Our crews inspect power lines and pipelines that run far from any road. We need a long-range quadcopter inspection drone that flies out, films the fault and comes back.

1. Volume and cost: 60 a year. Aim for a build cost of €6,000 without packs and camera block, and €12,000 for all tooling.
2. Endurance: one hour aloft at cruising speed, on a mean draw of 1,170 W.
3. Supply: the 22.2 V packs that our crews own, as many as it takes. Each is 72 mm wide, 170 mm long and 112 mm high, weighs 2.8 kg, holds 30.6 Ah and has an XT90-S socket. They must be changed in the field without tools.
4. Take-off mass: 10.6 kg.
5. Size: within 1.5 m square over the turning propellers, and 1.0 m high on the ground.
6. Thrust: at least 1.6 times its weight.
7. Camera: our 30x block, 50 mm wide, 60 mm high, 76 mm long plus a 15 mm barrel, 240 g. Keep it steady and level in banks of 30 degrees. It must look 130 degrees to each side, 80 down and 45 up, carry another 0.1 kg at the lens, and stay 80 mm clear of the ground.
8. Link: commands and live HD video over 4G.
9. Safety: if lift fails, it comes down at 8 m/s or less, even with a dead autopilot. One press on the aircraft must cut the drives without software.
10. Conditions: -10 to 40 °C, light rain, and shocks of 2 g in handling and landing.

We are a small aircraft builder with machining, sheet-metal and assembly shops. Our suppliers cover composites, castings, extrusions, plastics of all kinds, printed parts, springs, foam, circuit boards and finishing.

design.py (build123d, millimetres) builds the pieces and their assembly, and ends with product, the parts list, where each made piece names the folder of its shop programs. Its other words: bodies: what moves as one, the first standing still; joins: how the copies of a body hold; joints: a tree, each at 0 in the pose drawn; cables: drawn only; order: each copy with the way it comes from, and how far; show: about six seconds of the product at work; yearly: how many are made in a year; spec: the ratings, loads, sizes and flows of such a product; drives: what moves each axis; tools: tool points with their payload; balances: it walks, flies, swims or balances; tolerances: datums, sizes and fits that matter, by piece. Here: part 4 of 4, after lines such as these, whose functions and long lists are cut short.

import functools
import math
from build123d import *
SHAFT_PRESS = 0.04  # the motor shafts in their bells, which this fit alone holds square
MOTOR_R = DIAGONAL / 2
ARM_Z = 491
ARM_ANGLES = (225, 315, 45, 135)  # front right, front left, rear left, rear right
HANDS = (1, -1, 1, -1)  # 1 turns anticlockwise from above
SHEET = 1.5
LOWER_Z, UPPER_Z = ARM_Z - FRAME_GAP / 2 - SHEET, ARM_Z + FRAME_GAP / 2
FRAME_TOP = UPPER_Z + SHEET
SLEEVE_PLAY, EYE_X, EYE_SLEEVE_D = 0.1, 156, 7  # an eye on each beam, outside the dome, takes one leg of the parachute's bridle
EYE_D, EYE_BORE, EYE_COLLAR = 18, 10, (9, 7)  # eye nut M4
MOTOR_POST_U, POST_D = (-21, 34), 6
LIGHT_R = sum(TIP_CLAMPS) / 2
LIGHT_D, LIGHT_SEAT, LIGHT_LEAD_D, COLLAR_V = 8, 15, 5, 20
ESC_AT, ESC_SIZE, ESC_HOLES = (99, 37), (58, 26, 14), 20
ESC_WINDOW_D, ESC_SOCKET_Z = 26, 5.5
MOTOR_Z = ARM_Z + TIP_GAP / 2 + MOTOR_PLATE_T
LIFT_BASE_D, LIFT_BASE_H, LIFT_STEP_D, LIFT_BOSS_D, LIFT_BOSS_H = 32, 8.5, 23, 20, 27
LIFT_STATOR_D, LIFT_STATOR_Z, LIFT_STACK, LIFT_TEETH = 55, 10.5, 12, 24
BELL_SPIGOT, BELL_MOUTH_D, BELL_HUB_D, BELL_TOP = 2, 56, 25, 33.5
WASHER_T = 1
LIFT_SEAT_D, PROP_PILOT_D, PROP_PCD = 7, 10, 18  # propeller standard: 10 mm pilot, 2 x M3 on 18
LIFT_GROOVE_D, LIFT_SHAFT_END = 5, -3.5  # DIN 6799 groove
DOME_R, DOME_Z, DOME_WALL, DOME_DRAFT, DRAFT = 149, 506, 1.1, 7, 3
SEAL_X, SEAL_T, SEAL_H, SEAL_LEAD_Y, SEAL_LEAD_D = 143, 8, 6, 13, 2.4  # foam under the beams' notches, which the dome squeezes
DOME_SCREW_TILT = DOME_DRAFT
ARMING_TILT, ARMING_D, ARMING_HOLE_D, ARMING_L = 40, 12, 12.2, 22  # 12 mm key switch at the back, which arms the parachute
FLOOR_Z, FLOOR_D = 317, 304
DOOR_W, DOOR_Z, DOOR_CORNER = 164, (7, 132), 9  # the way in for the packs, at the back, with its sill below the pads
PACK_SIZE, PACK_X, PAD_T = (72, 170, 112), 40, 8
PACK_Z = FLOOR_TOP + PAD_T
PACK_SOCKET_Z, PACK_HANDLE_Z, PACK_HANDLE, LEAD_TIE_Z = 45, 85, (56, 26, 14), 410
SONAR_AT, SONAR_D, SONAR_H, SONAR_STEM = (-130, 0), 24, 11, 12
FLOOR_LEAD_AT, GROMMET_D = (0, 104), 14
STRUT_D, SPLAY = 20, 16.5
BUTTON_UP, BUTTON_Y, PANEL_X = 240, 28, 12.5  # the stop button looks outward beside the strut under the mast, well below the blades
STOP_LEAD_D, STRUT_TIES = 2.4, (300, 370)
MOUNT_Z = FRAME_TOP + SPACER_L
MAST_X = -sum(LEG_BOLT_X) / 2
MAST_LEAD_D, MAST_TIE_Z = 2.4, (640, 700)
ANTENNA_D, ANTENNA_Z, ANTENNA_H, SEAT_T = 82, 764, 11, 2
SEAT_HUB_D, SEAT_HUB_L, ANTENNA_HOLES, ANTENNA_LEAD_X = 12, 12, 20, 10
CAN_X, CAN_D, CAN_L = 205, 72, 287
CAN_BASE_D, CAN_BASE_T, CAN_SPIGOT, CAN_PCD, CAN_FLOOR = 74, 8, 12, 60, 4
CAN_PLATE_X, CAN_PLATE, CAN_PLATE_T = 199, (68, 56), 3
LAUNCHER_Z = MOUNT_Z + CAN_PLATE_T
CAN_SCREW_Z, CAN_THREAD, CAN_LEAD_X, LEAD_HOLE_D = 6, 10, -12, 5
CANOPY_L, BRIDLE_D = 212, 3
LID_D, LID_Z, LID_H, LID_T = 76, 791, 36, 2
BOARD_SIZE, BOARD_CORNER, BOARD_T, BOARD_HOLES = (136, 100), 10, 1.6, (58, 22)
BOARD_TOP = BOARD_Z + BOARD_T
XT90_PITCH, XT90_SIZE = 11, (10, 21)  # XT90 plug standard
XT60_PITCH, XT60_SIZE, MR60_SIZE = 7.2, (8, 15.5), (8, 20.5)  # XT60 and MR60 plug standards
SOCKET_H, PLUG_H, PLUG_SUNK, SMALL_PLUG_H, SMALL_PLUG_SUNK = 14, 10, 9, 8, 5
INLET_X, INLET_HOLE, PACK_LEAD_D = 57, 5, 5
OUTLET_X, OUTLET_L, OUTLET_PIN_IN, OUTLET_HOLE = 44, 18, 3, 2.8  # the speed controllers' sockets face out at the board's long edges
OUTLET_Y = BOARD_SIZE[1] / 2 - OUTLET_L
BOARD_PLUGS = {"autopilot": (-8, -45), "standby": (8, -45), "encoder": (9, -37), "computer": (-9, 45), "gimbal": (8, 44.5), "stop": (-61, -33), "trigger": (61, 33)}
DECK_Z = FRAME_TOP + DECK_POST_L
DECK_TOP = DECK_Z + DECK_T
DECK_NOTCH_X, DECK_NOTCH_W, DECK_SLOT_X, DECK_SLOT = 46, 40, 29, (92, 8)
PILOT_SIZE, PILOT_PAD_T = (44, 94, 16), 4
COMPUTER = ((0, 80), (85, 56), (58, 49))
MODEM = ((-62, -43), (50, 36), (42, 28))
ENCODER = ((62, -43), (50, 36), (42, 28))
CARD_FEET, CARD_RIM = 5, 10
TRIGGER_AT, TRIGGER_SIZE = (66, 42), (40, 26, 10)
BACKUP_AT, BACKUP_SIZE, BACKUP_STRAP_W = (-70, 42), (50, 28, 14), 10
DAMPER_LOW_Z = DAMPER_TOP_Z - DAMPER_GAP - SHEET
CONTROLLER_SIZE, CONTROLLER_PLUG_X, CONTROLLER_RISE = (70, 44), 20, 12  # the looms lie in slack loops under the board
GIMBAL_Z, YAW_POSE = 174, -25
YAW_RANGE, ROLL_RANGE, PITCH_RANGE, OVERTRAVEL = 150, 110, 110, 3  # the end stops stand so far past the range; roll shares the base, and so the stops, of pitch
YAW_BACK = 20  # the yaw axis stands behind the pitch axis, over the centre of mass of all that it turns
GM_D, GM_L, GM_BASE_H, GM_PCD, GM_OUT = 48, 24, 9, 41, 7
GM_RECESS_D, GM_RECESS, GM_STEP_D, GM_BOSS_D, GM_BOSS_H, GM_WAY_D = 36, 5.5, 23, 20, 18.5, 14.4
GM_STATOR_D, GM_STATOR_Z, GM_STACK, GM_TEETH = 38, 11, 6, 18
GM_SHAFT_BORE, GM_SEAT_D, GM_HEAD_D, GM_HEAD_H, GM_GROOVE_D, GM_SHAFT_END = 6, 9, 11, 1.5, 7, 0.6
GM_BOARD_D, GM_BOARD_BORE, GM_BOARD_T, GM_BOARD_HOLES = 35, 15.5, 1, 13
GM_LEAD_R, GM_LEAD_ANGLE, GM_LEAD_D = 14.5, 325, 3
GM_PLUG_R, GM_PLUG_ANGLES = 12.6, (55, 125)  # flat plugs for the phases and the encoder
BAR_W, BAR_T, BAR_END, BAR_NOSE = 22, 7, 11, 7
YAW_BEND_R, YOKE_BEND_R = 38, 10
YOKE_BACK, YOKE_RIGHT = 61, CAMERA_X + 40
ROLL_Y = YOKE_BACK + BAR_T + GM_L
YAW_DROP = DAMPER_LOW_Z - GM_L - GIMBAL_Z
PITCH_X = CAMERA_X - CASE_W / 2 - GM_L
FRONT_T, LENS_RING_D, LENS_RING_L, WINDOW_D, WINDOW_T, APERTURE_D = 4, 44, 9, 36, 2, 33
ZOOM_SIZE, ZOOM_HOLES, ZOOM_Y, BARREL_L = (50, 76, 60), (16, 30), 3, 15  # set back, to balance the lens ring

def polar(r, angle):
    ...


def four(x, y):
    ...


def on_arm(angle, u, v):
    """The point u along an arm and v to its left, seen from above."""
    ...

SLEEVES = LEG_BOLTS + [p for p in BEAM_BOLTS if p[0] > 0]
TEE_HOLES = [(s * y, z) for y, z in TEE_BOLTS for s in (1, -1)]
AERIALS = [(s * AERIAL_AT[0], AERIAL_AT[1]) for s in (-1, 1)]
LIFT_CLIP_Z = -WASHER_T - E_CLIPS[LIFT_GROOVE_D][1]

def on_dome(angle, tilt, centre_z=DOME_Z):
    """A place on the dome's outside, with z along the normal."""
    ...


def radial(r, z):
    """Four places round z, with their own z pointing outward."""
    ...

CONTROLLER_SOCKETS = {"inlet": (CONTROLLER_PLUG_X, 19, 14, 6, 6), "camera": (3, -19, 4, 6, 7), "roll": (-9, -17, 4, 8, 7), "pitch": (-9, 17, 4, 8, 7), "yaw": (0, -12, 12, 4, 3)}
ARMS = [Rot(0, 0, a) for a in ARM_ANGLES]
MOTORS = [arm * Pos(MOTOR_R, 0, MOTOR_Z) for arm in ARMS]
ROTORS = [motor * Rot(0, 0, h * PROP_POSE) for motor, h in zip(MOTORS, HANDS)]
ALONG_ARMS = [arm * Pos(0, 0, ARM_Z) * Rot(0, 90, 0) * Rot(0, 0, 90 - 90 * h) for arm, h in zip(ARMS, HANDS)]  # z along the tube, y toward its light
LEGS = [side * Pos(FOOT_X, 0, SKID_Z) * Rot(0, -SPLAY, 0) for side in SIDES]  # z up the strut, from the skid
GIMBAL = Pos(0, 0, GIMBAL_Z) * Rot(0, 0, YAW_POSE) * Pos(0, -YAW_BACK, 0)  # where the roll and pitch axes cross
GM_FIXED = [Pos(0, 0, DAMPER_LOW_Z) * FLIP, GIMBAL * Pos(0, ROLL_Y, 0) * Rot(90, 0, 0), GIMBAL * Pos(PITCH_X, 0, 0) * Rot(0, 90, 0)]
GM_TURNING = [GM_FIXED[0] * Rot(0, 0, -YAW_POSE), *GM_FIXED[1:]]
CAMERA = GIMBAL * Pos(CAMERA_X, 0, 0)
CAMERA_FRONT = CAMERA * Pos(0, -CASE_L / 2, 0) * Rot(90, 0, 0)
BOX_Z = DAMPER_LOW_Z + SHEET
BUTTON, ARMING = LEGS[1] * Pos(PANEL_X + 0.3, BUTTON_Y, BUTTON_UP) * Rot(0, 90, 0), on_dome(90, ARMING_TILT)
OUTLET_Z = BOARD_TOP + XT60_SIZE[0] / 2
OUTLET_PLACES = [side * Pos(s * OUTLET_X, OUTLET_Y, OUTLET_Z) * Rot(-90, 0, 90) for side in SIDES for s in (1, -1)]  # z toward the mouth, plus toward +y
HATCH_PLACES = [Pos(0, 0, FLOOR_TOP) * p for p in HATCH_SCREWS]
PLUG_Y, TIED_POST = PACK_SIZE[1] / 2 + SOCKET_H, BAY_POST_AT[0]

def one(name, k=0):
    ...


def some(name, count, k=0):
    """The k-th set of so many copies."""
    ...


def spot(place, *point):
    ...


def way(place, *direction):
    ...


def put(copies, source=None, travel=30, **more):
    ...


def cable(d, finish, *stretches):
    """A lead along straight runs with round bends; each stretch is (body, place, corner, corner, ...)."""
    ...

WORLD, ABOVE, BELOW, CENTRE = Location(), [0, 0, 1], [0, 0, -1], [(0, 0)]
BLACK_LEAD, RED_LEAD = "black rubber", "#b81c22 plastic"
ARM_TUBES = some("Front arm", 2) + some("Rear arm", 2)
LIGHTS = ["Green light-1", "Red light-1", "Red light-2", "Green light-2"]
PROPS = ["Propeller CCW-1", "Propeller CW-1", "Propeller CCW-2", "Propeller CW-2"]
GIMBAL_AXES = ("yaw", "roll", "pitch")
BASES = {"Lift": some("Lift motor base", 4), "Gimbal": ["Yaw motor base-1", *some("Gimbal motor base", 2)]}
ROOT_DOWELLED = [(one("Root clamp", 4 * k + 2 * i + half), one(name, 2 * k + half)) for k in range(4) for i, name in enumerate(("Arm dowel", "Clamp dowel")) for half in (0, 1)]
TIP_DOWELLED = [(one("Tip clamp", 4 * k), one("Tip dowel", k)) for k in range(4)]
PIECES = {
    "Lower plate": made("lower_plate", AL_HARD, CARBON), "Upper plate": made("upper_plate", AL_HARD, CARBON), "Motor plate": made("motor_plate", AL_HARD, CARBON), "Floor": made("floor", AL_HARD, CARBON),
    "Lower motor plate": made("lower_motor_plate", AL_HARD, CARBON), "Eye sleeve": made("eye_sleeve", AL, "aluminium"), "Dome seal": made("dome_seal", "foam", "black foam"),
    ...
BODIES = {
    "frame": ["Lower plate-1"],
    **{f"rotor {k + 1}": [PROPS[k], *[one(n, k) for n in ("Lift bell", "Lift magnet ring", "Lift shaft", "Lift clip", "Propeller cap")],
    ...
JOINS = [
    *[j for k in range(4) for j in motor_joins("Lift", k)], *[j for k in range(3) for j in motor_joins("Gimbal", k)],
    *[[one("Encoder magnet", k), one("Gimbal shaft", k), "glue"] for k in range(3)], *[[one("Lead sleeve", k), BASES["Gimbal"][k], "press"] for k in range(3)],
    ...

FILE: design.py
def motor_steps(kind, k, fixed, turning):
    """Builds one motor. The rotor's shaft is pressed into the bearing under the bell while a tube anvil backs its inner ring through the other, still empty seat.
    The second bearing follows under a sleeve that bears on both its rings, with the base in a collet and the shaft's head on the anvil."""
    out, back, name = way(fixed, 0, 0, 1), way(fixed, 0, 0, -1), f"{kind.lower()} rotor {k + 1}"
    races = list(zip(some(f"{kind} bearing inner", 2, k), some(f"{kind} bearing outer", 2, k)))
    low, high = some(f"{kind} washer", 2, k)
    return [{"group": name, "steps": [put(one(f"{kind} bell", k)), put(one(f"{kind} shaft", k), out, 45), put(one(f"{kind} magnet ring", k), back, 45), put(high, back, 45)]},
            put(BASES[kind][k]), put(list(races[1]), out), put(one(f"{kind} stator", k), out), put("@" + name, out, 50), put(list(races[0]), back), put(low, back),
            {"put": [one(f"{kind} clip", k)], "path": [way(turning, -10, 0, 0), way(turning, 0, 0, -15)]}]


def group(name, steps):
    """The groups that these steps use come first."""
    return [s for s in steps if "group" in s] + [{"group": name, "steps": [s for s in steps if "group" not in s]}]


def dowelled(clamp, dowel, source):
    return group(clamp.lower(), [put(clamp), put(dowel, source, 10)])


def arm_steps(k):
    clamps, upper, lower, screws = some("Tip clamp", 4, k), one("Motor plate", k), one("Lower motor plate", k), some("Post screw", 8, k)
    along = way(ARMS[k], 1, 0, 0)
    return [*group(f"lift motor {k + 1}", motor_steps("Lift", k, MOTORS[k], ROTORS[k])), *dowelled(*TIP_DOWELLED[k], ABOVE),
            *group(f"motor head {k + 1}", [put(upper), put(some("Motor post", 4, k), BELOW), put(screws[:4], ABOVE), put(f"@lift motor {k + 1}", ABOVE), put(some("Motor screw", 4, k), BELOW)]),
            *group(f"arm {k + 1}", [put(ARM_TUBES[k]), put(one("Arm bush", 2 * k), way(ARMS[k], -1, 0, 0)), put(one("Arm bush", 2 * k + 1), along), put(one("Light collar", k), along, 45), put(LIGHTS[k], way(ALONG_ARMS[k], 0, 1, 0)),
                                    put("@" + clamps[0].lower(), ABOVE), put(clamps[2], ABOVE), put(clamps[1::2], BELOW),
                                    put(f"@motor head {k + 1}", ABOVE, 45), put(lower, BELOW), put(screws[4:], BELOW), put(some("Tip bolt", 4, k), ABOVE), put(some("Tip nut", 4, k), BELOW)])]


def leg_steps(k):
    out, back = way(LEGS[k], 1, 0, 0), way(LEGS[k], -1, 0, 0)
    first, second = some("Tee half", 2, k)
    feet = [(one("Foot", i), [0, y, 0]) for i, (x, y) in enumerate(four(1, 1)) if (x < 0) == k]
    stop = [put("Button panel-1", way(LEGS[k], 0, 0, 1), 260), put("Stop button-1", out, 40), put("Button nut-1", back), put(some("Strut tie", 2), in_place="tied")] if k else []
    return group(f"leg {k + 1}", [put(first), put([one("Strut", k), one("Skid", k)], back), put(second, back), put([*some("Tee bolt", len(TEE_HOLES), k), one("Tee cross bolt", k)], out, 40),
                                  put([*some("Tee nut", len(TEE_HOLES), k), one("Tee cross nut", k)], back), *[put(c, v, 50) for c, v in feet], *stop])


def gimbal_motor_steps(k):
    back = way(GM_FIXED[k], 0, 0, -1)
    return group(f"{GIMBAL_AXES[k]} motor", [*motor_steps("Gimbal", k, GM_FIXED[k], GM_TURNING[k]), put(one("Lead sleeve", k), back), put(one("Encoder board", k), back), put(one("Encoder magnet", k), back), put(some("Encoder screw", 2, k), back)])


AHEAD, BEHIND, LEFT, RIGHT = (way(GIMBAL, *v) for v in ((0, -1, 0), (0, 1, 0), (-1, 0, 0), (1, 0, 0)))
ORDER = [
    *[s for k in range(4) for s in arm_steps(k)], *[s for k in range(2) for s in leg_steps(k)], *[s for k in range(3) for s in gimbal_motor_steps(k)],
    *[s for k in range(4) for s in group(f"dome bracket {k + 1}", [put(one("Dome bracket", k)), put(one("Clinch nut", k), way(on_dome(ARM_ANGLES[k], DOME_SCREW_TILT), 0, 0, -1), 10)])],
    *[s for k, pair in enumerate(ROOT_DOWELLED) for s in dowelled(*pair, BELOW if k % 2 else ABOVE)],
    # built upside down, so that spacers and ring lie on the screws until the posts go on
    *group("bottom plate", [put("Lower plate-1"), put(some("Edge trim", 2), ABOVE), put(some("Bay screw", 6), ABOVE), put(some("Spacer", 6, 2), BELOW), put("Tub ring-1", BELOW), put(some("Bay post", 6), BELOW)]),
    *group("power board", [put("Power board-1"), put(some("Controller socket", 4), ABOVE)]),
    *group("top plate", [put("Upper plate-1"), put(some("Board standoff", 4), BELOW), put(some("Edge trim", 2, 1) + some("Frame grommet", 4), ABOVE), put(some("Deck post", 4), ABOVE), put(some("Deck screw", 4), BELOW)]),
    *[s for k in range(2) for s in group(f"beam {k + 1}", [put(one("Beam", k)), put([*some("Beam sleeve", len(SLEEVES), k), one("Eye sleeve", k)], ABOVE, 40)])],
    *group("deck", [put("Deck-1"), put(["Autopilot pad-1", "Computer-1", "Modem-1", "Video encoder-1", "Parachute trigger-1", "Backup battery-1", *some("LTE antenna", 2)], ABOVE), put("Autopilot-1", ABOVE),
                    put(some("Card screw", 12) + some("Antenna nut", 2), BELOW), put("Backup strap-1", in_place="threaded")]),
    *group("antenna", [put("Antenna seat-1"), put("Satellite receiver-1", ABOVE), put(some("Receiver screw", 2), BELOW), put("Mast-1", BELOW), put(some("Mast tie", 2), in_place="tied")]),
    *group("piston", [put("Piston-1"), put("Fuse link-1", BELOW), put("Link screw-2", ABOVE)]),
    # a rod pushes the piston down the canister, and the safety pin holds it there while the link is screwed to the base
    *group("launcher", [put("Launcher base-1"), put("Canister-1", ABOVE), *[put(one("Canister screw", k), way(p, 0, 0, 1)) for k, p in enumerate(radial(0, 0))], put("Launch spring-1", ABOVE, 300), put("@piston", ABOVE, 300),
                        put("Safety pin-1", [0, 1, 0], 90), put("Link screw-1", BELOW), put("Canopy-1", ABOVE, 250), put("Launcher lid-1", ABOVE, 50), put("Lid monitor-1", ABOVE)]),
    *group("zoom", [put("Zoom block-1"), put("Inertial sensor-1", ABOVE)]),
    *group("camera", [put("Camera case-1"), put("@pitch motor", LEFT), put(some("Pitch screw", 4), RIGHT, 80), put("@zoom", BEHIND, 110), put(some("Zoom screw", 4), BELOW), put("Camera front-1", AHEAD), put("Window-1", AHEAD),
                      put(some("Front screw", 4), AHEAD), put("Camera back-1", BEHIND), put(some("Back screw", 4), BEHIND), put("Side cover-1", RIGHT), put(some("Side screw", 4), RIGHT)]),
    # the pivot screw lines the camera up with the far bearing before the cap screws are tightened
    *group("yoke", [put("Yoke-1"), put(["Pivot bearing inner-1", "Pivot bearing outer-1"], RIGHT), put("Motor cap-2", LEFT), put(some("Bar screw", 2, 1), LEFT), put("@roll motor", BEHIND), put(["Loom bush-2", *some("Bell screw", 4, 1)], AHEAD),
                    put("@camera", AHEAD, 110), put("Pivot screw-1", RIGHT), put(some("Cap screw", 4, 1), LEFT)]),
    *group("gimbal", [put("Lower damper plate-1"), put("@yaw motor", BELOW), put(some("Yaw motor screw", 4), ABOVE), put(some("Controller spacer", 4), ABOVE), put("Gimbal controller-1", ABOVE), put("Controller cover-1", ABOVE),
                      put(some("Cover bolt", 4), ABOVE, 40), put(some("Cover nut", 4), BELOW), put(some("Damper", 4), ABOVE), put("Upper damper plate-1", ABOVE), put(some("Drop pin", 2), BELOW, 40), put(some("Drop pin screw", 2), ABOVE),
                      put("Yaw arm-1", BELOW), put(["Loom bush-1", *some("Bell screw", 4)], BELOW), put("Motor cap-1", BEHIND), put(some("Bar screw", 2), BEHIND), put("@yoke", AHEAD, 180), put(some("Cap screw", 4), BEHIND)]),
    *group("battery bay", [put("Floor-1"), put(some("Keeper nut", 2), BELOW), put("Grommet-1", ABOVE), put("Battery pocket-1", ABOVE), put(some("Pocket bolt", 4), BELOW), put(some("Pocket nut", 4), ABOVE),
                           put(some("Spacer", 4, 2), BELOW), put("@gimbal", BELOW), put(some("Mount bolt", 4), ABOVE), put(some("Mount nut", 4), BELOW), *[put(c, path=[[0, 0, 3], [0, 60, 0], [0, 0, 130]]) for c in some("Battery pad", 2)],
                           put("Tub-1", ABOVE, 140), *[put(one("Hatch nut", k), way(p, 0, 0, -1)) for k, p in enumerate(HATCH_PLACES)], put("Altimeter-1", BELOW), put("Altimeter nut-1", ABOVE)]),
    *group("dome", [put("Dome-1"), put("Arming switch-1", way(ARMING, 0, 0, 1)), put("Arming nut-1", way(ARMING, 0, 0, -1))]),

    # the frame stands on its posts, and each motor head on a stand, until the bolts are in
    put("@bottom plate"), put("@beam 1", ABOVE), put("@beam 2", ABOVE), *[put("@" + clamp.lower(), ABOVE) for clamp, _ in ROOT_DOWELLED[1::2]],
    *[put(f"@arm {k + 1}", ABOVE, 50) for k in range(4)], *[put("@" + clamp.lower(), ABOVE) for clamp, _ in ROOT_DOWELLED[::2]], put("@top plate", ABOVE), *[put(f"@dome bracket {k + 1}", ABOVE) for k in range(4)],
    put(some("Root bolt", 16) + some("Beam bolt", 4), ABOVE, 50), put(some("Root nut", 16) + some("Beam nut", 4), BELOW), put(some("Bridle eye", 2), ABOVE), put(some("Eye bolt", 2), BELOW, 50),
    # the speed controllers slide in from the rim of the closed frame, and come out the same way
    *[put(one("Speed controller", k), way(arm, 1, 0, 0), 90) for k, arm in enumerate(ARMS)], put(some("Controller screw", 8), BELOW), *[put(one("Motor plug", k), path=[way(arm, -62, 0, 0), [0, 0, 70]]) for k, arm in enumerate(ARMS)],
    put(some("Leg bracket", 2), BELOW), put("Launcher plate-1", ABOVE), put(some("Leg bolt", 4), ABOVE, 50), put(some("Spacer", 8), ABOVE), put("Mast base-1", ABOVE), put(some("Mast bolt", 4), ABOVE, 60), put("@launcher", ABOVE), put(some("Launcher screw", 4), BELOW, 20),
    *[s for k, leg in enumerate(LEGS) for s in (put(f"@leg {k + 1}", way(leg, 0, 0, -1), 40), put(some("Strut bolt", 2, k), way(leg, 0, -1, 0), 40), put(some("Strut nut", 2, k), way(leg, 0, 1, 0)))],
    put(some("Cable tie", 2), in_place="tied"), put("@antenna", ABOVE, 40), put("Mast set screw-1", [0, 1, 0]),
    put("@power board", ABOVE), put(some("Board screw", 4), ABOVE), *[put(one("Controller plug", k), way(p, 0, 0, 1), 15) for k, p in enumerate(OUTLET_PLACES)],
    put("@deck", ABOVE), put(some("Deck screw", 4, 1), ABOVE), put(some("Dome seal", 2), ABOVE),
    put(some("Lead tie", 2), in_place="tied"), put("@battery bay", BELOW, 170), put(some("Floor screw", 6), BELOW),
    *[put(c, [0, 1, 0], 270) for c in some("Battery", 2)], put(some("Battery strap", 2), in_place="threaded"),
    put(some("Battery keeper", 2), path=[[0, 0, DOOR_Z[0] + 4], [0, 70, 0]]), put(some("Keeper screw", 2), path=[[0, 0, 21], [0, 70, 0]]),
    put(some("Battery plug", 2), [0, 1, 0]), put("Hatch-1", [0, 1, 0]), *[put(one("Hatch screw", k), way(p, 0, 0, 1), 15) for k, p in enumerate(HATCH_PLACES)],
    put("@dome", ABOVE, 200), *[put(one("Dome screw", k), way(on_dome(a, DOME_SCREW_TILT), 0, 0, 1), 15) for k, a in enumerate(ARM_ANGLES)],
    put(PROPS, ABOVE), put(some("Propeller cap", 4), ABOVE), put(some("Propeller screw", 8), ABOVE),
]

# Rails; a pair or a loom is drawn as one cable where its cores run together
#   22.2 V, 52 A mean and 165 A peak: two protected packs in parallel, XT90 plugs behind the hatch and 8 AWG leads, to the power board and its shunts.
#     Each lift motor (40 A peak): four cut-off transistors and an XT60 socket on the board, a 12 AWG pair to its 60 A speed controller, an MR60 plug, three 16 AWG phases through the arm. No brakes, no encoders.
#     Each position light: a plugged pair through the arm from its speed controller's 12 V output.
#   Stop loop, 2.4 mA: from the cut-off transistors' gates through the stop button and the parachute trigger's contact, both normally closed, to ground.
#     Open, it takes the supply from all four speed controllers and from the gimbal, whatever the autopilot does. The button stays in while the hatch is open; the trigger opens its contact before it fires.
#   12 V, 5 A (4.75 A peak): fused converter behind a cut-off transistor, a 10 A plug, a 20 AWG pair down through the floor to the gimbal controller.
#     Yaw, roll and pitch motors (1.5 A peak) and their encoders: six loose 28 AWG cores each from the controller, through the hollow shafts, to two flat 2 A plugs on the encoder board; a tail from there to the stator.
#     Zoom block and inertial sensor: a micro-coax loom through all three shafts; the controller passes its video on, up to the video encoder.
#   5 V flight, 3 A: a fused converter that feeds only the autopilot. Satellite receiver, altimeter, speed controller signals and gimbal commands: ports of the autopilot.
#   5 V payload, 3 A: a second fused converter, with a fuse each for computer, video encoder, the trigger's charger and the autopilot's standby input; the modem hangs on the computer's USB.
#   7.4 V, 4 A for a second: backup battery, through the arming key switch, to the trigger, which keeps it charged, senses a fall, reads the lid monitor and fires the fuse link. With the key off, nothing drains it or can fire.
ESC_TOP, PILOT_Z, CARD_TOP = LOWER_Z + SHEET + ESC_SIZE[2], DECK_TOP + PILOT_PAD_T, DECK_TOP + CARD_FEET + BOARD_T
PILOT_X, PILOT_Y, PORT_Z = PILOT_SIZE[0] / 2, PILOT_SIZE[1] / 2, PILOT_Z + 8
LEAD_Z = FRAME_TOP + SEAL_LEAD_D / 2
# The gimbal's looms: diameter, place in the yaw shaft's bore, and depth in the yaw arm's groove. They are taped into the grooves at the bends only, and twist freely in the shafts.
LOOMS = {"roll": (2, -1.4, -1, 1.2), "pitch": (2, -1.4, 1, 3.4), "camera": (3, 1.2, 0, 3)}
LOOM_BULGE, LOOM_LOOP_X = 4, 24


def frame_cable(d, finish, *corners, place=WORLD):
    return cable(d, finish, ("frame", place, *corners))


def arm_cables(k):
    hand, low, esc_end, plug_z = HANDS[k], ARM_Z - 6, ESC_AT[0] - ESC_SIZE[0] / 2, LOWER_Z + SHEET + ESC_SOCKET_Z
    phases = [frame_cable(2.6, BLACK_LEAD, (MOTOR_R - 22, v, MOTOR_Z + LIFT_STATOR_Z - 1.5), (MOTOR_R - 22, v, low), (50 + v * hand, v, low), (50 + v * hand, hand * ESC_AT[1] - v, plug_z),
                          (esc_end - SMALL_PLUG_H, hand * ESC_AT[1] - v, plug_z), place=ARMS[k]) for v in (-3, 0, 3)]
    light = frame_cable(1.6, RED_LEAD, (LIGHT_R, hand * LIGHT_SEAT, ARM_Z), (LIGHT_R, 0, ARM_Z), (50, 0, ARM_Z - 2.5), (50, hand * ESC_AT[1], ARM_Z - 2.5), (esc_end, hand * ESC_AT[1], ARM_Z - 2.5), place=ARMS[k])
    x, y = on_arm(ARM_ANGLES[k], ESC_AT[0], hand * ESC_AT[1])
    sx, sy = math.copysign(1, x), math.copysign(1, y)
    pins = [(sx * OUTLET_X + pole * sy * XT60_PITCH / 2, finish) for pole, finish in ((-1, RED_LEAD), (1, BLACK_LEAD))]
    power = [frame_cable(3.5, finish, (pin, y, ESC_TOP), (pin, y, OUTLET_Z + 4), (pin, sy * 72, OUTLET_Z), (pin, sy * (OUTLET_Y + OUTLET_L + SMALL_PLUG_H), OUTLET_Z)) for pin, finish in pins]
    signal = frame_cable(1.5, "white plastic", (x, y - sy * 6, ESC_TOP), (x, y - sy * 6, DECK_Z - 10), (sx * DECK_SLOT_X, sy * 30, DECK_Z - 10), (sx * DECK_SLOT_X, sy * 30, PORT_Z), (sx * PILOT_X, sy * 30, PORT_Z))
    return [*phases, light, *power, signal]


def battery_cables(s):
    """From the plug round the pack's corner, up a post under a tie, and through both plates to the board."""
    x, y, over = TIED_POST[0] - (POST_D + PACK_LEAD_D) / 2, TIED_POST[1], BOARD_TOP + 18
    leads = []
    for k, finish in ((1, RED_LEAD), (-1, BLACK_LEAD)):
        z, pad, up = PACK_Z + PACK_SOCKET_Z + k * XT90_PITCH / 2, k * XT90_PITCH / 2, y + k * PACK_LEAD_D / 2
        leads.append(frame_cable(PACK_LEAD_D, finish, (s * PACK_X, PLUG_Y + PLUG_H, z), (s * PACK_X, 132, z), (s * 78, 114, z), (s * x, up, z), (s * x, up, LOWER_Z - 28 - 3 * k), (s * 92, pad, LOWER_Z - 28 - 3 * k),
                                 (s * 92, pad, over), (s * INLET_X, pad, over), (s * INLET_X, pad, BOARD_TOP)))
    return leads


def bridle_leg(s):
    """From an eye, up the canister and in under the lid's hood. Both legs are 900 long, so that they meet over the centre of mass; what is left of them is packed with the canopy.
    The far leg lies over the back of the dome, under tape that tears away."""
    y, top, lean = -s * 1.6, FRAME_TOP + EYE_COLLAR[1] + 1 + (EYE_D + EYE_BORE) / 2, polar(1, 60)
    over_dome = [(x, lean[1] * z, DOME_Z + lean[0] * z) for x, z in (polar(DOME_R + 1 + BRIDLE_D / 2, a) for a in range(160, 20, -8))] + [(147, 19, top + 9), (CAN_X - 42, 4, top + 9)]
    return frame_cable(BRIDLE_D, BLACK_LEAD, (s * EYE_X, 0, top), *(over_dome if s < 0 else []), (CAN_X - 42, y, top + 40), (CAN_X - 39, y, LID_Z - 170), (CAN_X - 46, y, LID_Z - 70), (CAN_X - 40, y, LID_Z - 10),
                       (CAN_X - 41.5, y, LID_Z + LID_H - 8), (CAN_X - 9, y, LID_Z + LID_H - 8))


def gimbal_loom(name):
    """From its socket in a slack loop under the controller, down the yaw shaft, and on through the arms to its motor or to the camera."""
    (d, x, y, deep), (socket_x, socket_y, socket_l, *_) = LOOMS[name], CONTROLLER_SOCKETS[name]
    s, z = math.copysign(1, x), BOX_Z + 7
    run, back, knee = YAW_DROP - BAR_T + deep, ROLL_Y + deep, YAW_BEND_R + deep
    bend = [(x, back - knee + p[1], run - knee + p[0]) for p in (polar(knee, a) for a in range(0, 91, 10))]
    stretches = [("frame", WORLD, (socket_x + s * socket_l / 2, socket_y, z), (s * LOOM_LOOP_X, socket_y, z), (s * LOOM_LOOP_X, 2 * y or 2, z), (x, y, z), (x, y, DAMPER_LOW_Z - 6)),
                 ("yaw link", GIMBAL, (x, YAW_BACK + y, run - LOOM_BULGE), (x, YAW_BACK + 16, run - LOOM_BULGE), (x, YAW_BACK + 28, run), *bend)]
    to_board = [(-1.4, 17, -1.2), (-1.4, 13, 2)]
    if name == "roll":
        return cable(d, BLACK_LEAD, *stretches, ("yaw link", GM_FIXED[1], *to_board))
    x, z, deep = (0.5, -1.4, 3) if name == "camera" else (-1, 1.4, 1.2)
    across, left, knee = YOKE_BACK + deep, PITCH_X - deep, YOKE_BEND_R + deep
    bend = [(left + knee - p[1], across - knee + p[0], z) for p in (polar(knee, a) for a in range(0, 91, 30))]
    stretches += [("yaw link", GIMBAL, (x, back, z), (x, ROLL_Y - 10, z)), ("roll link", GIMBAL, (x, YOKE_BACK, z), (-15, YOKE_BACK, z), (-28, across, z), *bend)]
    if name == "pitch":
        return cable(d, BLACK_LEAD, *stretches, ("roll link", GM_FIXED[2], *to_board))
    return cable(d, BLACK_LEAD, *stretches, ("roll link", GIMBAL, (left, -1.4, 0), (PITCH_X + 10, -1.4, 0)), ("camera", CAMERA, (-ZOOM_SIZE[0] / 2, 0, 0)))


def floor_cable(d, finish, row, *start):
    """Down between the packs' ways out, through the grommet, and in a slack loop past the dampers to the controller."""
    x, y, z = CONTROLLER_PLUG_X + row, FLOOR_LEAD_AT[1] + row, BOX_Z + CONTROLLER_RISE - 3
    return frame_cable(d, finish, *start, (0, y, z - 6), (x, 80, z - 6), (x, 50, z), (x, CONTROLLER_SIZE[1] / 2, z))


def dome_lead(d, finish, place, depth, *rest):
    """From a switch in the dome, in a loop that lets the dome lift off."""
    return cable(d, finish, ("frame", place, (0, 0, -depth), (0, 0, -depth - 10)), ("frame", WORLD, *rest))


def plug_at(name, z=BOARD_TOP):
    return (*BOARD_PLUGS[name], z)


GM_LEAD_X, GM_LEAD_Y = polar(GM_LEAD_R, GM_LEAD_ANGLE)
GM_PLUG_MOUTHS = [(*polar(GM_PLUG_R, a + s * 13), GM_RECESS - GM_BOARD_T - 1) for a, s in zip(GM_PLUG_ANGLES, (1, -1))]
LOOP_Z, TRIGGER_FACE = PORT_Z + 28, TRIGGER_AT[1] - TRIGGER_SIZE[1] / 2
CABLES = [
    *[c for k in range(4) for c in arm_cables(k)], *[c for s in (1, -1) for c in battery_cables(s)],
    # power board to the deck
    frame_cable(2, RED_LEAD, plug_at("autopilot"), plug_at("autopilot", BOARD_TOP + 10), (-DECK_SLOT_X - 1, -20, DECK_Z - 8), (-DECK_SLOT_X - 1, -20, PORT_Z), (-PILOT_X, -20, PORT_Z)),
    frame_cable(2, RED_LEAD, plug_at("standby"), plug_at("standby", BOARD_TOP + 14), (DECK_SLOT_X + 1, -20, DECK_Z - 8), (DECK_SLOT_X + 1, -20, PORT_Z), (PILOT_X, -20, PORT_Z)),
    frame_cable(2, RED_LEAD, plug_at("trigger"), plug_at("trigger", BOARD_TOP + 14), (56, 16, DECK_Z - 10), (56, 16, DECK_TOP + 6), (56, TRIGGER_FACE, DECK_TOP + 6)),
    frame_cable(2, RED_LEAD, plug_at("computer"), plug_at("computer", BOARD_TOP + 10), (-DECK_SLOT_X, 40, DECK_Z - 8), (-DECK_SLOT_X, 40, CARD_TOP + 4), (-20, COMPUTER[0][1] - 26.5, CARD_TOP + 4)),
    frame_cable(2, RED_LEAD, plug_at("encoder"), plug_at("encoder", BOARD_TOP + 10), (DECK_SLOT_X, -41, DECK_Z - 8), (DECK_SLOT_X, -41, CARD_TOP + 3), (ENCODER[0][0] - 24.5, -41, CARD_TOP + 3)),
    # gimbal: power, video and commands
    floor_cable(3, RED_LEAD, 3, plug_at("gimbal"), plug_at("gimbal", BOARD_TOP + 16), (0, FLOOR_LEAD_AT[1] + 3, BOARD_TOP + 16)),
    floor_cable(2.5, BLACK_LEAD, 0, (ENCODER[0][0] + 24.5, ENCODER[0][1], CARD_TOP + 3), (122, ENCODER[0][1], CARD_TOP + 3), (122, ENCODER[0][1], DECK_Z - 14), (100, 30, DECK_Z - 14), (0, 60, DECK_Z - 14), (*FLOOR_LEAD_AT, DECK_Z - 14)),
    floor_cable(1.5, "white plastic", -2.4, (-PILOT_X, 20, PORT_Z), (-DECK_SLOT_X, 20, PORT_Z), (-DECK_SLOT_X, 20, DECK_Z - 5), (0, FLOOR_LEAD_AT[1] - 2.4, DECK_Z - 5)),
    *[gimbal_loom(name) for name in LOOMS],
    *[frame_cable(1.4, finish, (x, y, -SHEET - CONTROLLER_RISE + 3), (x, y, z), place=GM_FIXED[0]) for (x, y, z), finish in zip(GM_PLUG_MOUTHS, (RED_LEAD, BLACK_LEAD))],
    *[cable(1.4, finish, (body, m, (-1.4, 13, 2), mouth)) for body, m in zip(("yaw link", "roll link"), GM_FIXED[1:]) for mouth, finish in zip(GM_PLUG_MOUTHS, (RED_LEAD, BLACK_LEAD))],
    *[cable(1, BLACK_LEAD, (body, m, (11.2, 5.2, GM_RECESS - GM_BOARD_T), (10, 0, GM_RECESS - 2.5), (GM_LEAD_X - 2, GM_LEAD_Y + 4, GM_RECESS - 3), (GM_LEAD_X, GM_LEAD_Y, GM_RECESS - 3), (GM_LEAD_X, GM_LEAD_Y, GM_STATOR_Z - 1.5)))
      for body, m in zip(("frame", "yaw link", "roll link"), GM_FIXED)],
    cable(1, BLACK_LEAD, ("camera", CAMERA, (-ZOOM_SIZE[0] / 2, 0, 18), (-29, 0, 18), (-29, 0, 26), (-9, 0, 26))),
    # on the deck
    frame_cable(1.5, "white plastic", (8, PILOT_Y, PORT_Z), (8, COMPUTER[0][1] - 26.5, PORT_Z)),
    frame_cable(2.5, BLACK_LEAD, (-34, COMPUTER[0][1], CARD_TOP + 12), (-34, COMPUTER[0][1], CARD_TOP + 24), (MODEM[0][0] + 20, MODEM[0][1], CARD_TOP + 24), (MODEM[0][0] + 20, MODEM[0][1], CARD_TOP + 5)),
    frame_cable(2.5, BLACK_LEAD, (34, COMPUTER[0][1] - 10, CARD_TOP + 14), (34, COMPUTER[0][1] - 10, CARD_TOP + 24), (ENCODER[0][0] - 20, ENCODER[0][1], CARD_TOP + 24), (ENCODER[0][0] - 20, ENCODER[0][1], CARD_TOP + 6)),
    *[frame_cable(1.2, BLACK_LEAD, (x, y, DECK_TOP - 9), (x, y, DECK_Z - 16 - 2 * k), (-DECK_SLOT_X, -38 - 4 * k, DECK_Z - 16 - 2 * k), (-DECK_SLOT_X, -38 - 4 * k, CARD_TOP + 2), (MODEM[0][0] + 24.5, -38 - 4 * k, CARD_TOP + 2)) for k, (x, y) in enumerate(AERIALS)],
    frame_cable(1.5, "white plastic", (PILOT_X, 38, PORT_Z), (34, 38, PORT_Z), (38, 38, DECK_TOP + 6), (TRIGGER_AT[0] - TRIGGER_SIZE[0] / 2, 38, DECK_TOP + 6)),
    frame_cable(1.6, BLACK_LEAD, (BACKUP_AT[0] + 18, 40, DECK_TOP + BACKUP_SIZE[2]), (BACKUP_AT[0] + 18, 40, CARD_TOP + 30), (TRIGGER_AT[0], 40, CARD_TOP + 30), (TRIGGER_AT[0], 40, DECK_TOP + TRIGGER_SIZE[2])),
    *[dome_lead(1.6, RED_LEAD, ARMING * Pos(0, -2 * s, 0), ARMING_L, (s * 30, 60, LOOP_Z + 6), (s * 30, -40, LOOP_Z + 12), (x, -40, LOOP_Z + 12), (x, 46, LOOP_Z), (x, 46, DECK_TOP + top))
      for s, x, top in ((-1, BACKUP_AT[0] + 18, BACKUP_SIZE[2]), (1, TRIGGER_AT[0], TRIGGER_SIZE[2]))],
    # stop button: steel braid under rubber, up the strut's inner side, past the leg bracket and in through the dome's seal
    cable(STOP_LEAD_D, BLACK_LEAD, ("frame", BUTTON, (0, 0, -24), (0, 0, -36)),
          ("frame", LEGS[1], *[(-(STRUT_D + STOP_LEAD_D) / 2, y, up) for y, up in ((0, BUTTON_UP + 45), (0, 385), (19, 415))]),
          ("frame", WORLD, (-176, -22, LEAD_Z), (-EYE_X - 2, -SEAL_LEAD_Y, LEAD_Z), (-134, -SEAL_LEAD_Y, LEAD_Z), (-112, -17, FRAME_TOP + 10), plug_at("stop", BOARD_TOP + 14), plug_at("stop"))),
    frame_cable(1.5, BLACK_LEAD, (*SONAR_AT, FLOOR_Z + 12), (*SONAR_AT, FLOOR_Z + 40), (-102, 0, LOWER_Z - 20), (-102, 0, DECK_Z - 14), (-DECK_SLOT_X, 12, DECK_Z - 14), (-DECK_SLOT_X, 12, PORT_Z), (-PILOT_X, 12, PORT_Z)),
    # satellite receiver: a loop under the disc, down the mast, and in through the dome's seal
    frame_cable(MAST_LEAD_D, BLACK_LEAD, (MAST_X + ANTENNA_LEAD_X + 1, 0, ANTENNA_Z), (MAST_X + ANTENNA_LEAD_X + 1, 0, ANTENNA_Z - 12), (MAST_X + 19, 0, ANTENNA_Z - 27), (MAST_X + 4.2, 0, ANTENNA_Z - 42), (MAST_X + 4.2, 0, MOUNT_Z + 76),
                (MAST_X + 3, 12, MOUNT_Z + 40), (MAST_X + 6, 28, LEAD_Z), (-EYE_X - 4, SEAL_LEAD_Y, LEAD_Z), (-134, SEAL_LEAD_Y, LEAD_Z), (-112, 17, FRAME_TOP + 10), (-110, -12, DECK_Z - 7), (-DECK_SLOT_X - 2, -12, DECK_Z - 7),
                (-DECK_SLOT_X - 2, -12, PORT_Z), (-PILOT_X, -12, PORT_Z)),
    # parachute: bridle, lid monitor and fuse; the monitor's red lead pulls out of its plug when the lid flies
    bridle_leg(1), bridle_leg(-1),
    frame_cable(2.4, RED_LEAD, (CAN_X, 0, LID_Z + LID_H + 10), (CAN_X + 4, 0, LID_Z + LID_H + 36), (CAN_X - 52, 0, LID_Z + LID_H - 1), (CAN_X - 52, 4, LID_Z + 10)),
    frame_cable(2.4, BLACK_LEAD, (CAN_X - 52, 4, LID_Z + 10), (CAN_X - 52, 6, LID_Z), (CAN_X - 38, SEAL_LEAD_Y, LID_Z - 20), (CAN_X - 38, SEAL_LEAD_Y, FRAME_TOP + 30), (EYE_X + 5, SEAL_LEAD_Y, LEAD_Z), (134, SEAL_LEAD_Y, LEAD_Z),
                (112, 17, FRAME_TOP + 10), (110, 12, DECK_TOP + 6), (80, 12, DECK_TOP + 6), (80, TRIGGER_FACE, DECK_TOP + 6)),

    frame_cable(1.5, RED_LEAD, (CAN_X - 7, 0, LAUNCHER_Z + CAN_FLOOR + 20), (CAN_X + CAN_LEAD_X, 0, LAUNCHER_Z + CAN_FLOOR + 20), (CAN_X + CAN_LEAD_X, 0, FRAME_TOP + CAN_PLATE_T + 1), (CAN_X - 25, -14, FRAME_TOP + CAN_PLATE_T + 1),
                (CAN_X - 42, -14, FRAME_TOP + CAN_PLATE_T + 1), (EYE_X, -SEAL_LEAD_Y, LEAD_Z), (134, -SEAL_LEAD_Y, LEAD_Z), (112, -17, FRAME_TOP + 8), (104, 15, DECK_TOP + 3), (72, 15, DECK_TOP + 3), (72, TRIGGER_FACE, DECK_TOP + 3)),
]


def spin(turns):
    return {f"rotor {k + 1}": 360 * turns for k in range(4)}


product = {
    "name": "Long-range inspection quadcopter",
    "yearly": 60,
    "pieces": PIECES,
    "bodies": BODIES,
    "joins": JOINS,
    "joints": [
        *[{"name": f"rotor {k + 1}", "type": "hinge", "on": "frame", "moves": f"rotor {k + 1}", "at": spot(m, 0, 0, LIFT_BOSS_H / 2), "axis": [0, 0, HANDS[k]]} for k, m in enumerate(MOTORS)],
        {"name": "yaw", "type": "hinge", "on": "frame", "moves": "yaw link", "at": spot(GM_FIXED[0], 0, 0, GM_L / 2), "axis": ABOVE, "range": [-YAW_RANGE - YAW_POSE, YAW_RANGE - YAW_POSE]},
        {"name": "roll", "type": "hinge", "on": "yaw link", "moves": "roll link", "at": spot(GM_FIXED[1], 0, 0, GM_L / 2), "axis": AHEAD, "range": [-ROLL_RANGE, ROLL_RANGE]},
        {"name": "pitch", "type": "hinge", "on": "roll link", "moves": "camera", "at": spot(GM_FIXED[2], 0, 0, GM_L / 2), "axis": RIGHT, "range": [-PITCH_RANGE, PITCH_RANGE]},
    ],
    "drives": [
        # 0.038 N m an ampere: each rotor hovers on 30 N at 3,400 rpm and 0.8 N m, and gives 56 N at 4,650 rpm and 40 A
        *[{"joint": f"rotor {k + 1}", "by": [one("Lift stator", k), one("Lift magnet ring", k)], "rated": 1.05, "peak": 1.5, "speed": 27900, "brake": False} for k in range(4)],
        *[{"joint": axis, "by": [one("Gimbal stator", k), one("Gimbal magnet ring", k)], "rated": 0.1, "peak": 0.17, "speed": 120, "brake": False} for k, axis in enumerate(GIMBAL_AXES)],
    ],
    "tools": [{"on": "Camera front-1", "at": spot(CAMERA_FRONT, 0, 0, FRONT_T + LENS_RING_L), "payload_kg": 0.1}],
    "balances": True,  # it flies
    "cables": CABLES,
    "order": ORDER,
    "tolerances": {  # the shafts' seats in the bells; the clip's groove is to DIN 6799, and isn't ground
        "Lift shaft": {"features": [{"at": [(LIFT_SEAT_D + SHAFT_PRESS) / 2, 0, BELL_TOP - 2], "size": "js5"}, {"at": [LIFT_GROOVE_D / 2, 0, (LIFT_CLIP_Z - WASHER_T) / 2], "size": "h11"}]},
        "Gimbal shaft": {"features": [{"at": [(GM_SEAT_D + SHAFT_PRESS) / 2, 0, GM_L - 2], "size": "h6"}]},
    },
    "show": [
        {"move": spin(2), "seconds": 1},
        {"move": {**spin(7), "yaw": 110, "pitch": 35}, "seconds": 1.5, "steady": True},
        {"move": {**spin(12), "yaw": -60, "pitch": 85, "roll": 15}, "seconds": 1.5, "steady": True},
        {"move": {**spin(15), "yaw": -YAW_POSE, "pitch": -25, "roll": -30}, "seconds": 1, "steady": True},
        {"move": {**spin(18), "yaw": 0, "pitch": 0, "roll": 0}, "seconds": 1, "steady": True},
    ],
    # 1,170 W is the draw at cruising speed; hovering takes about 1,340 W
    "spec": {"grams": 10600, "volts": 22.2, "watts": 1170, "run_hours": 1},
}
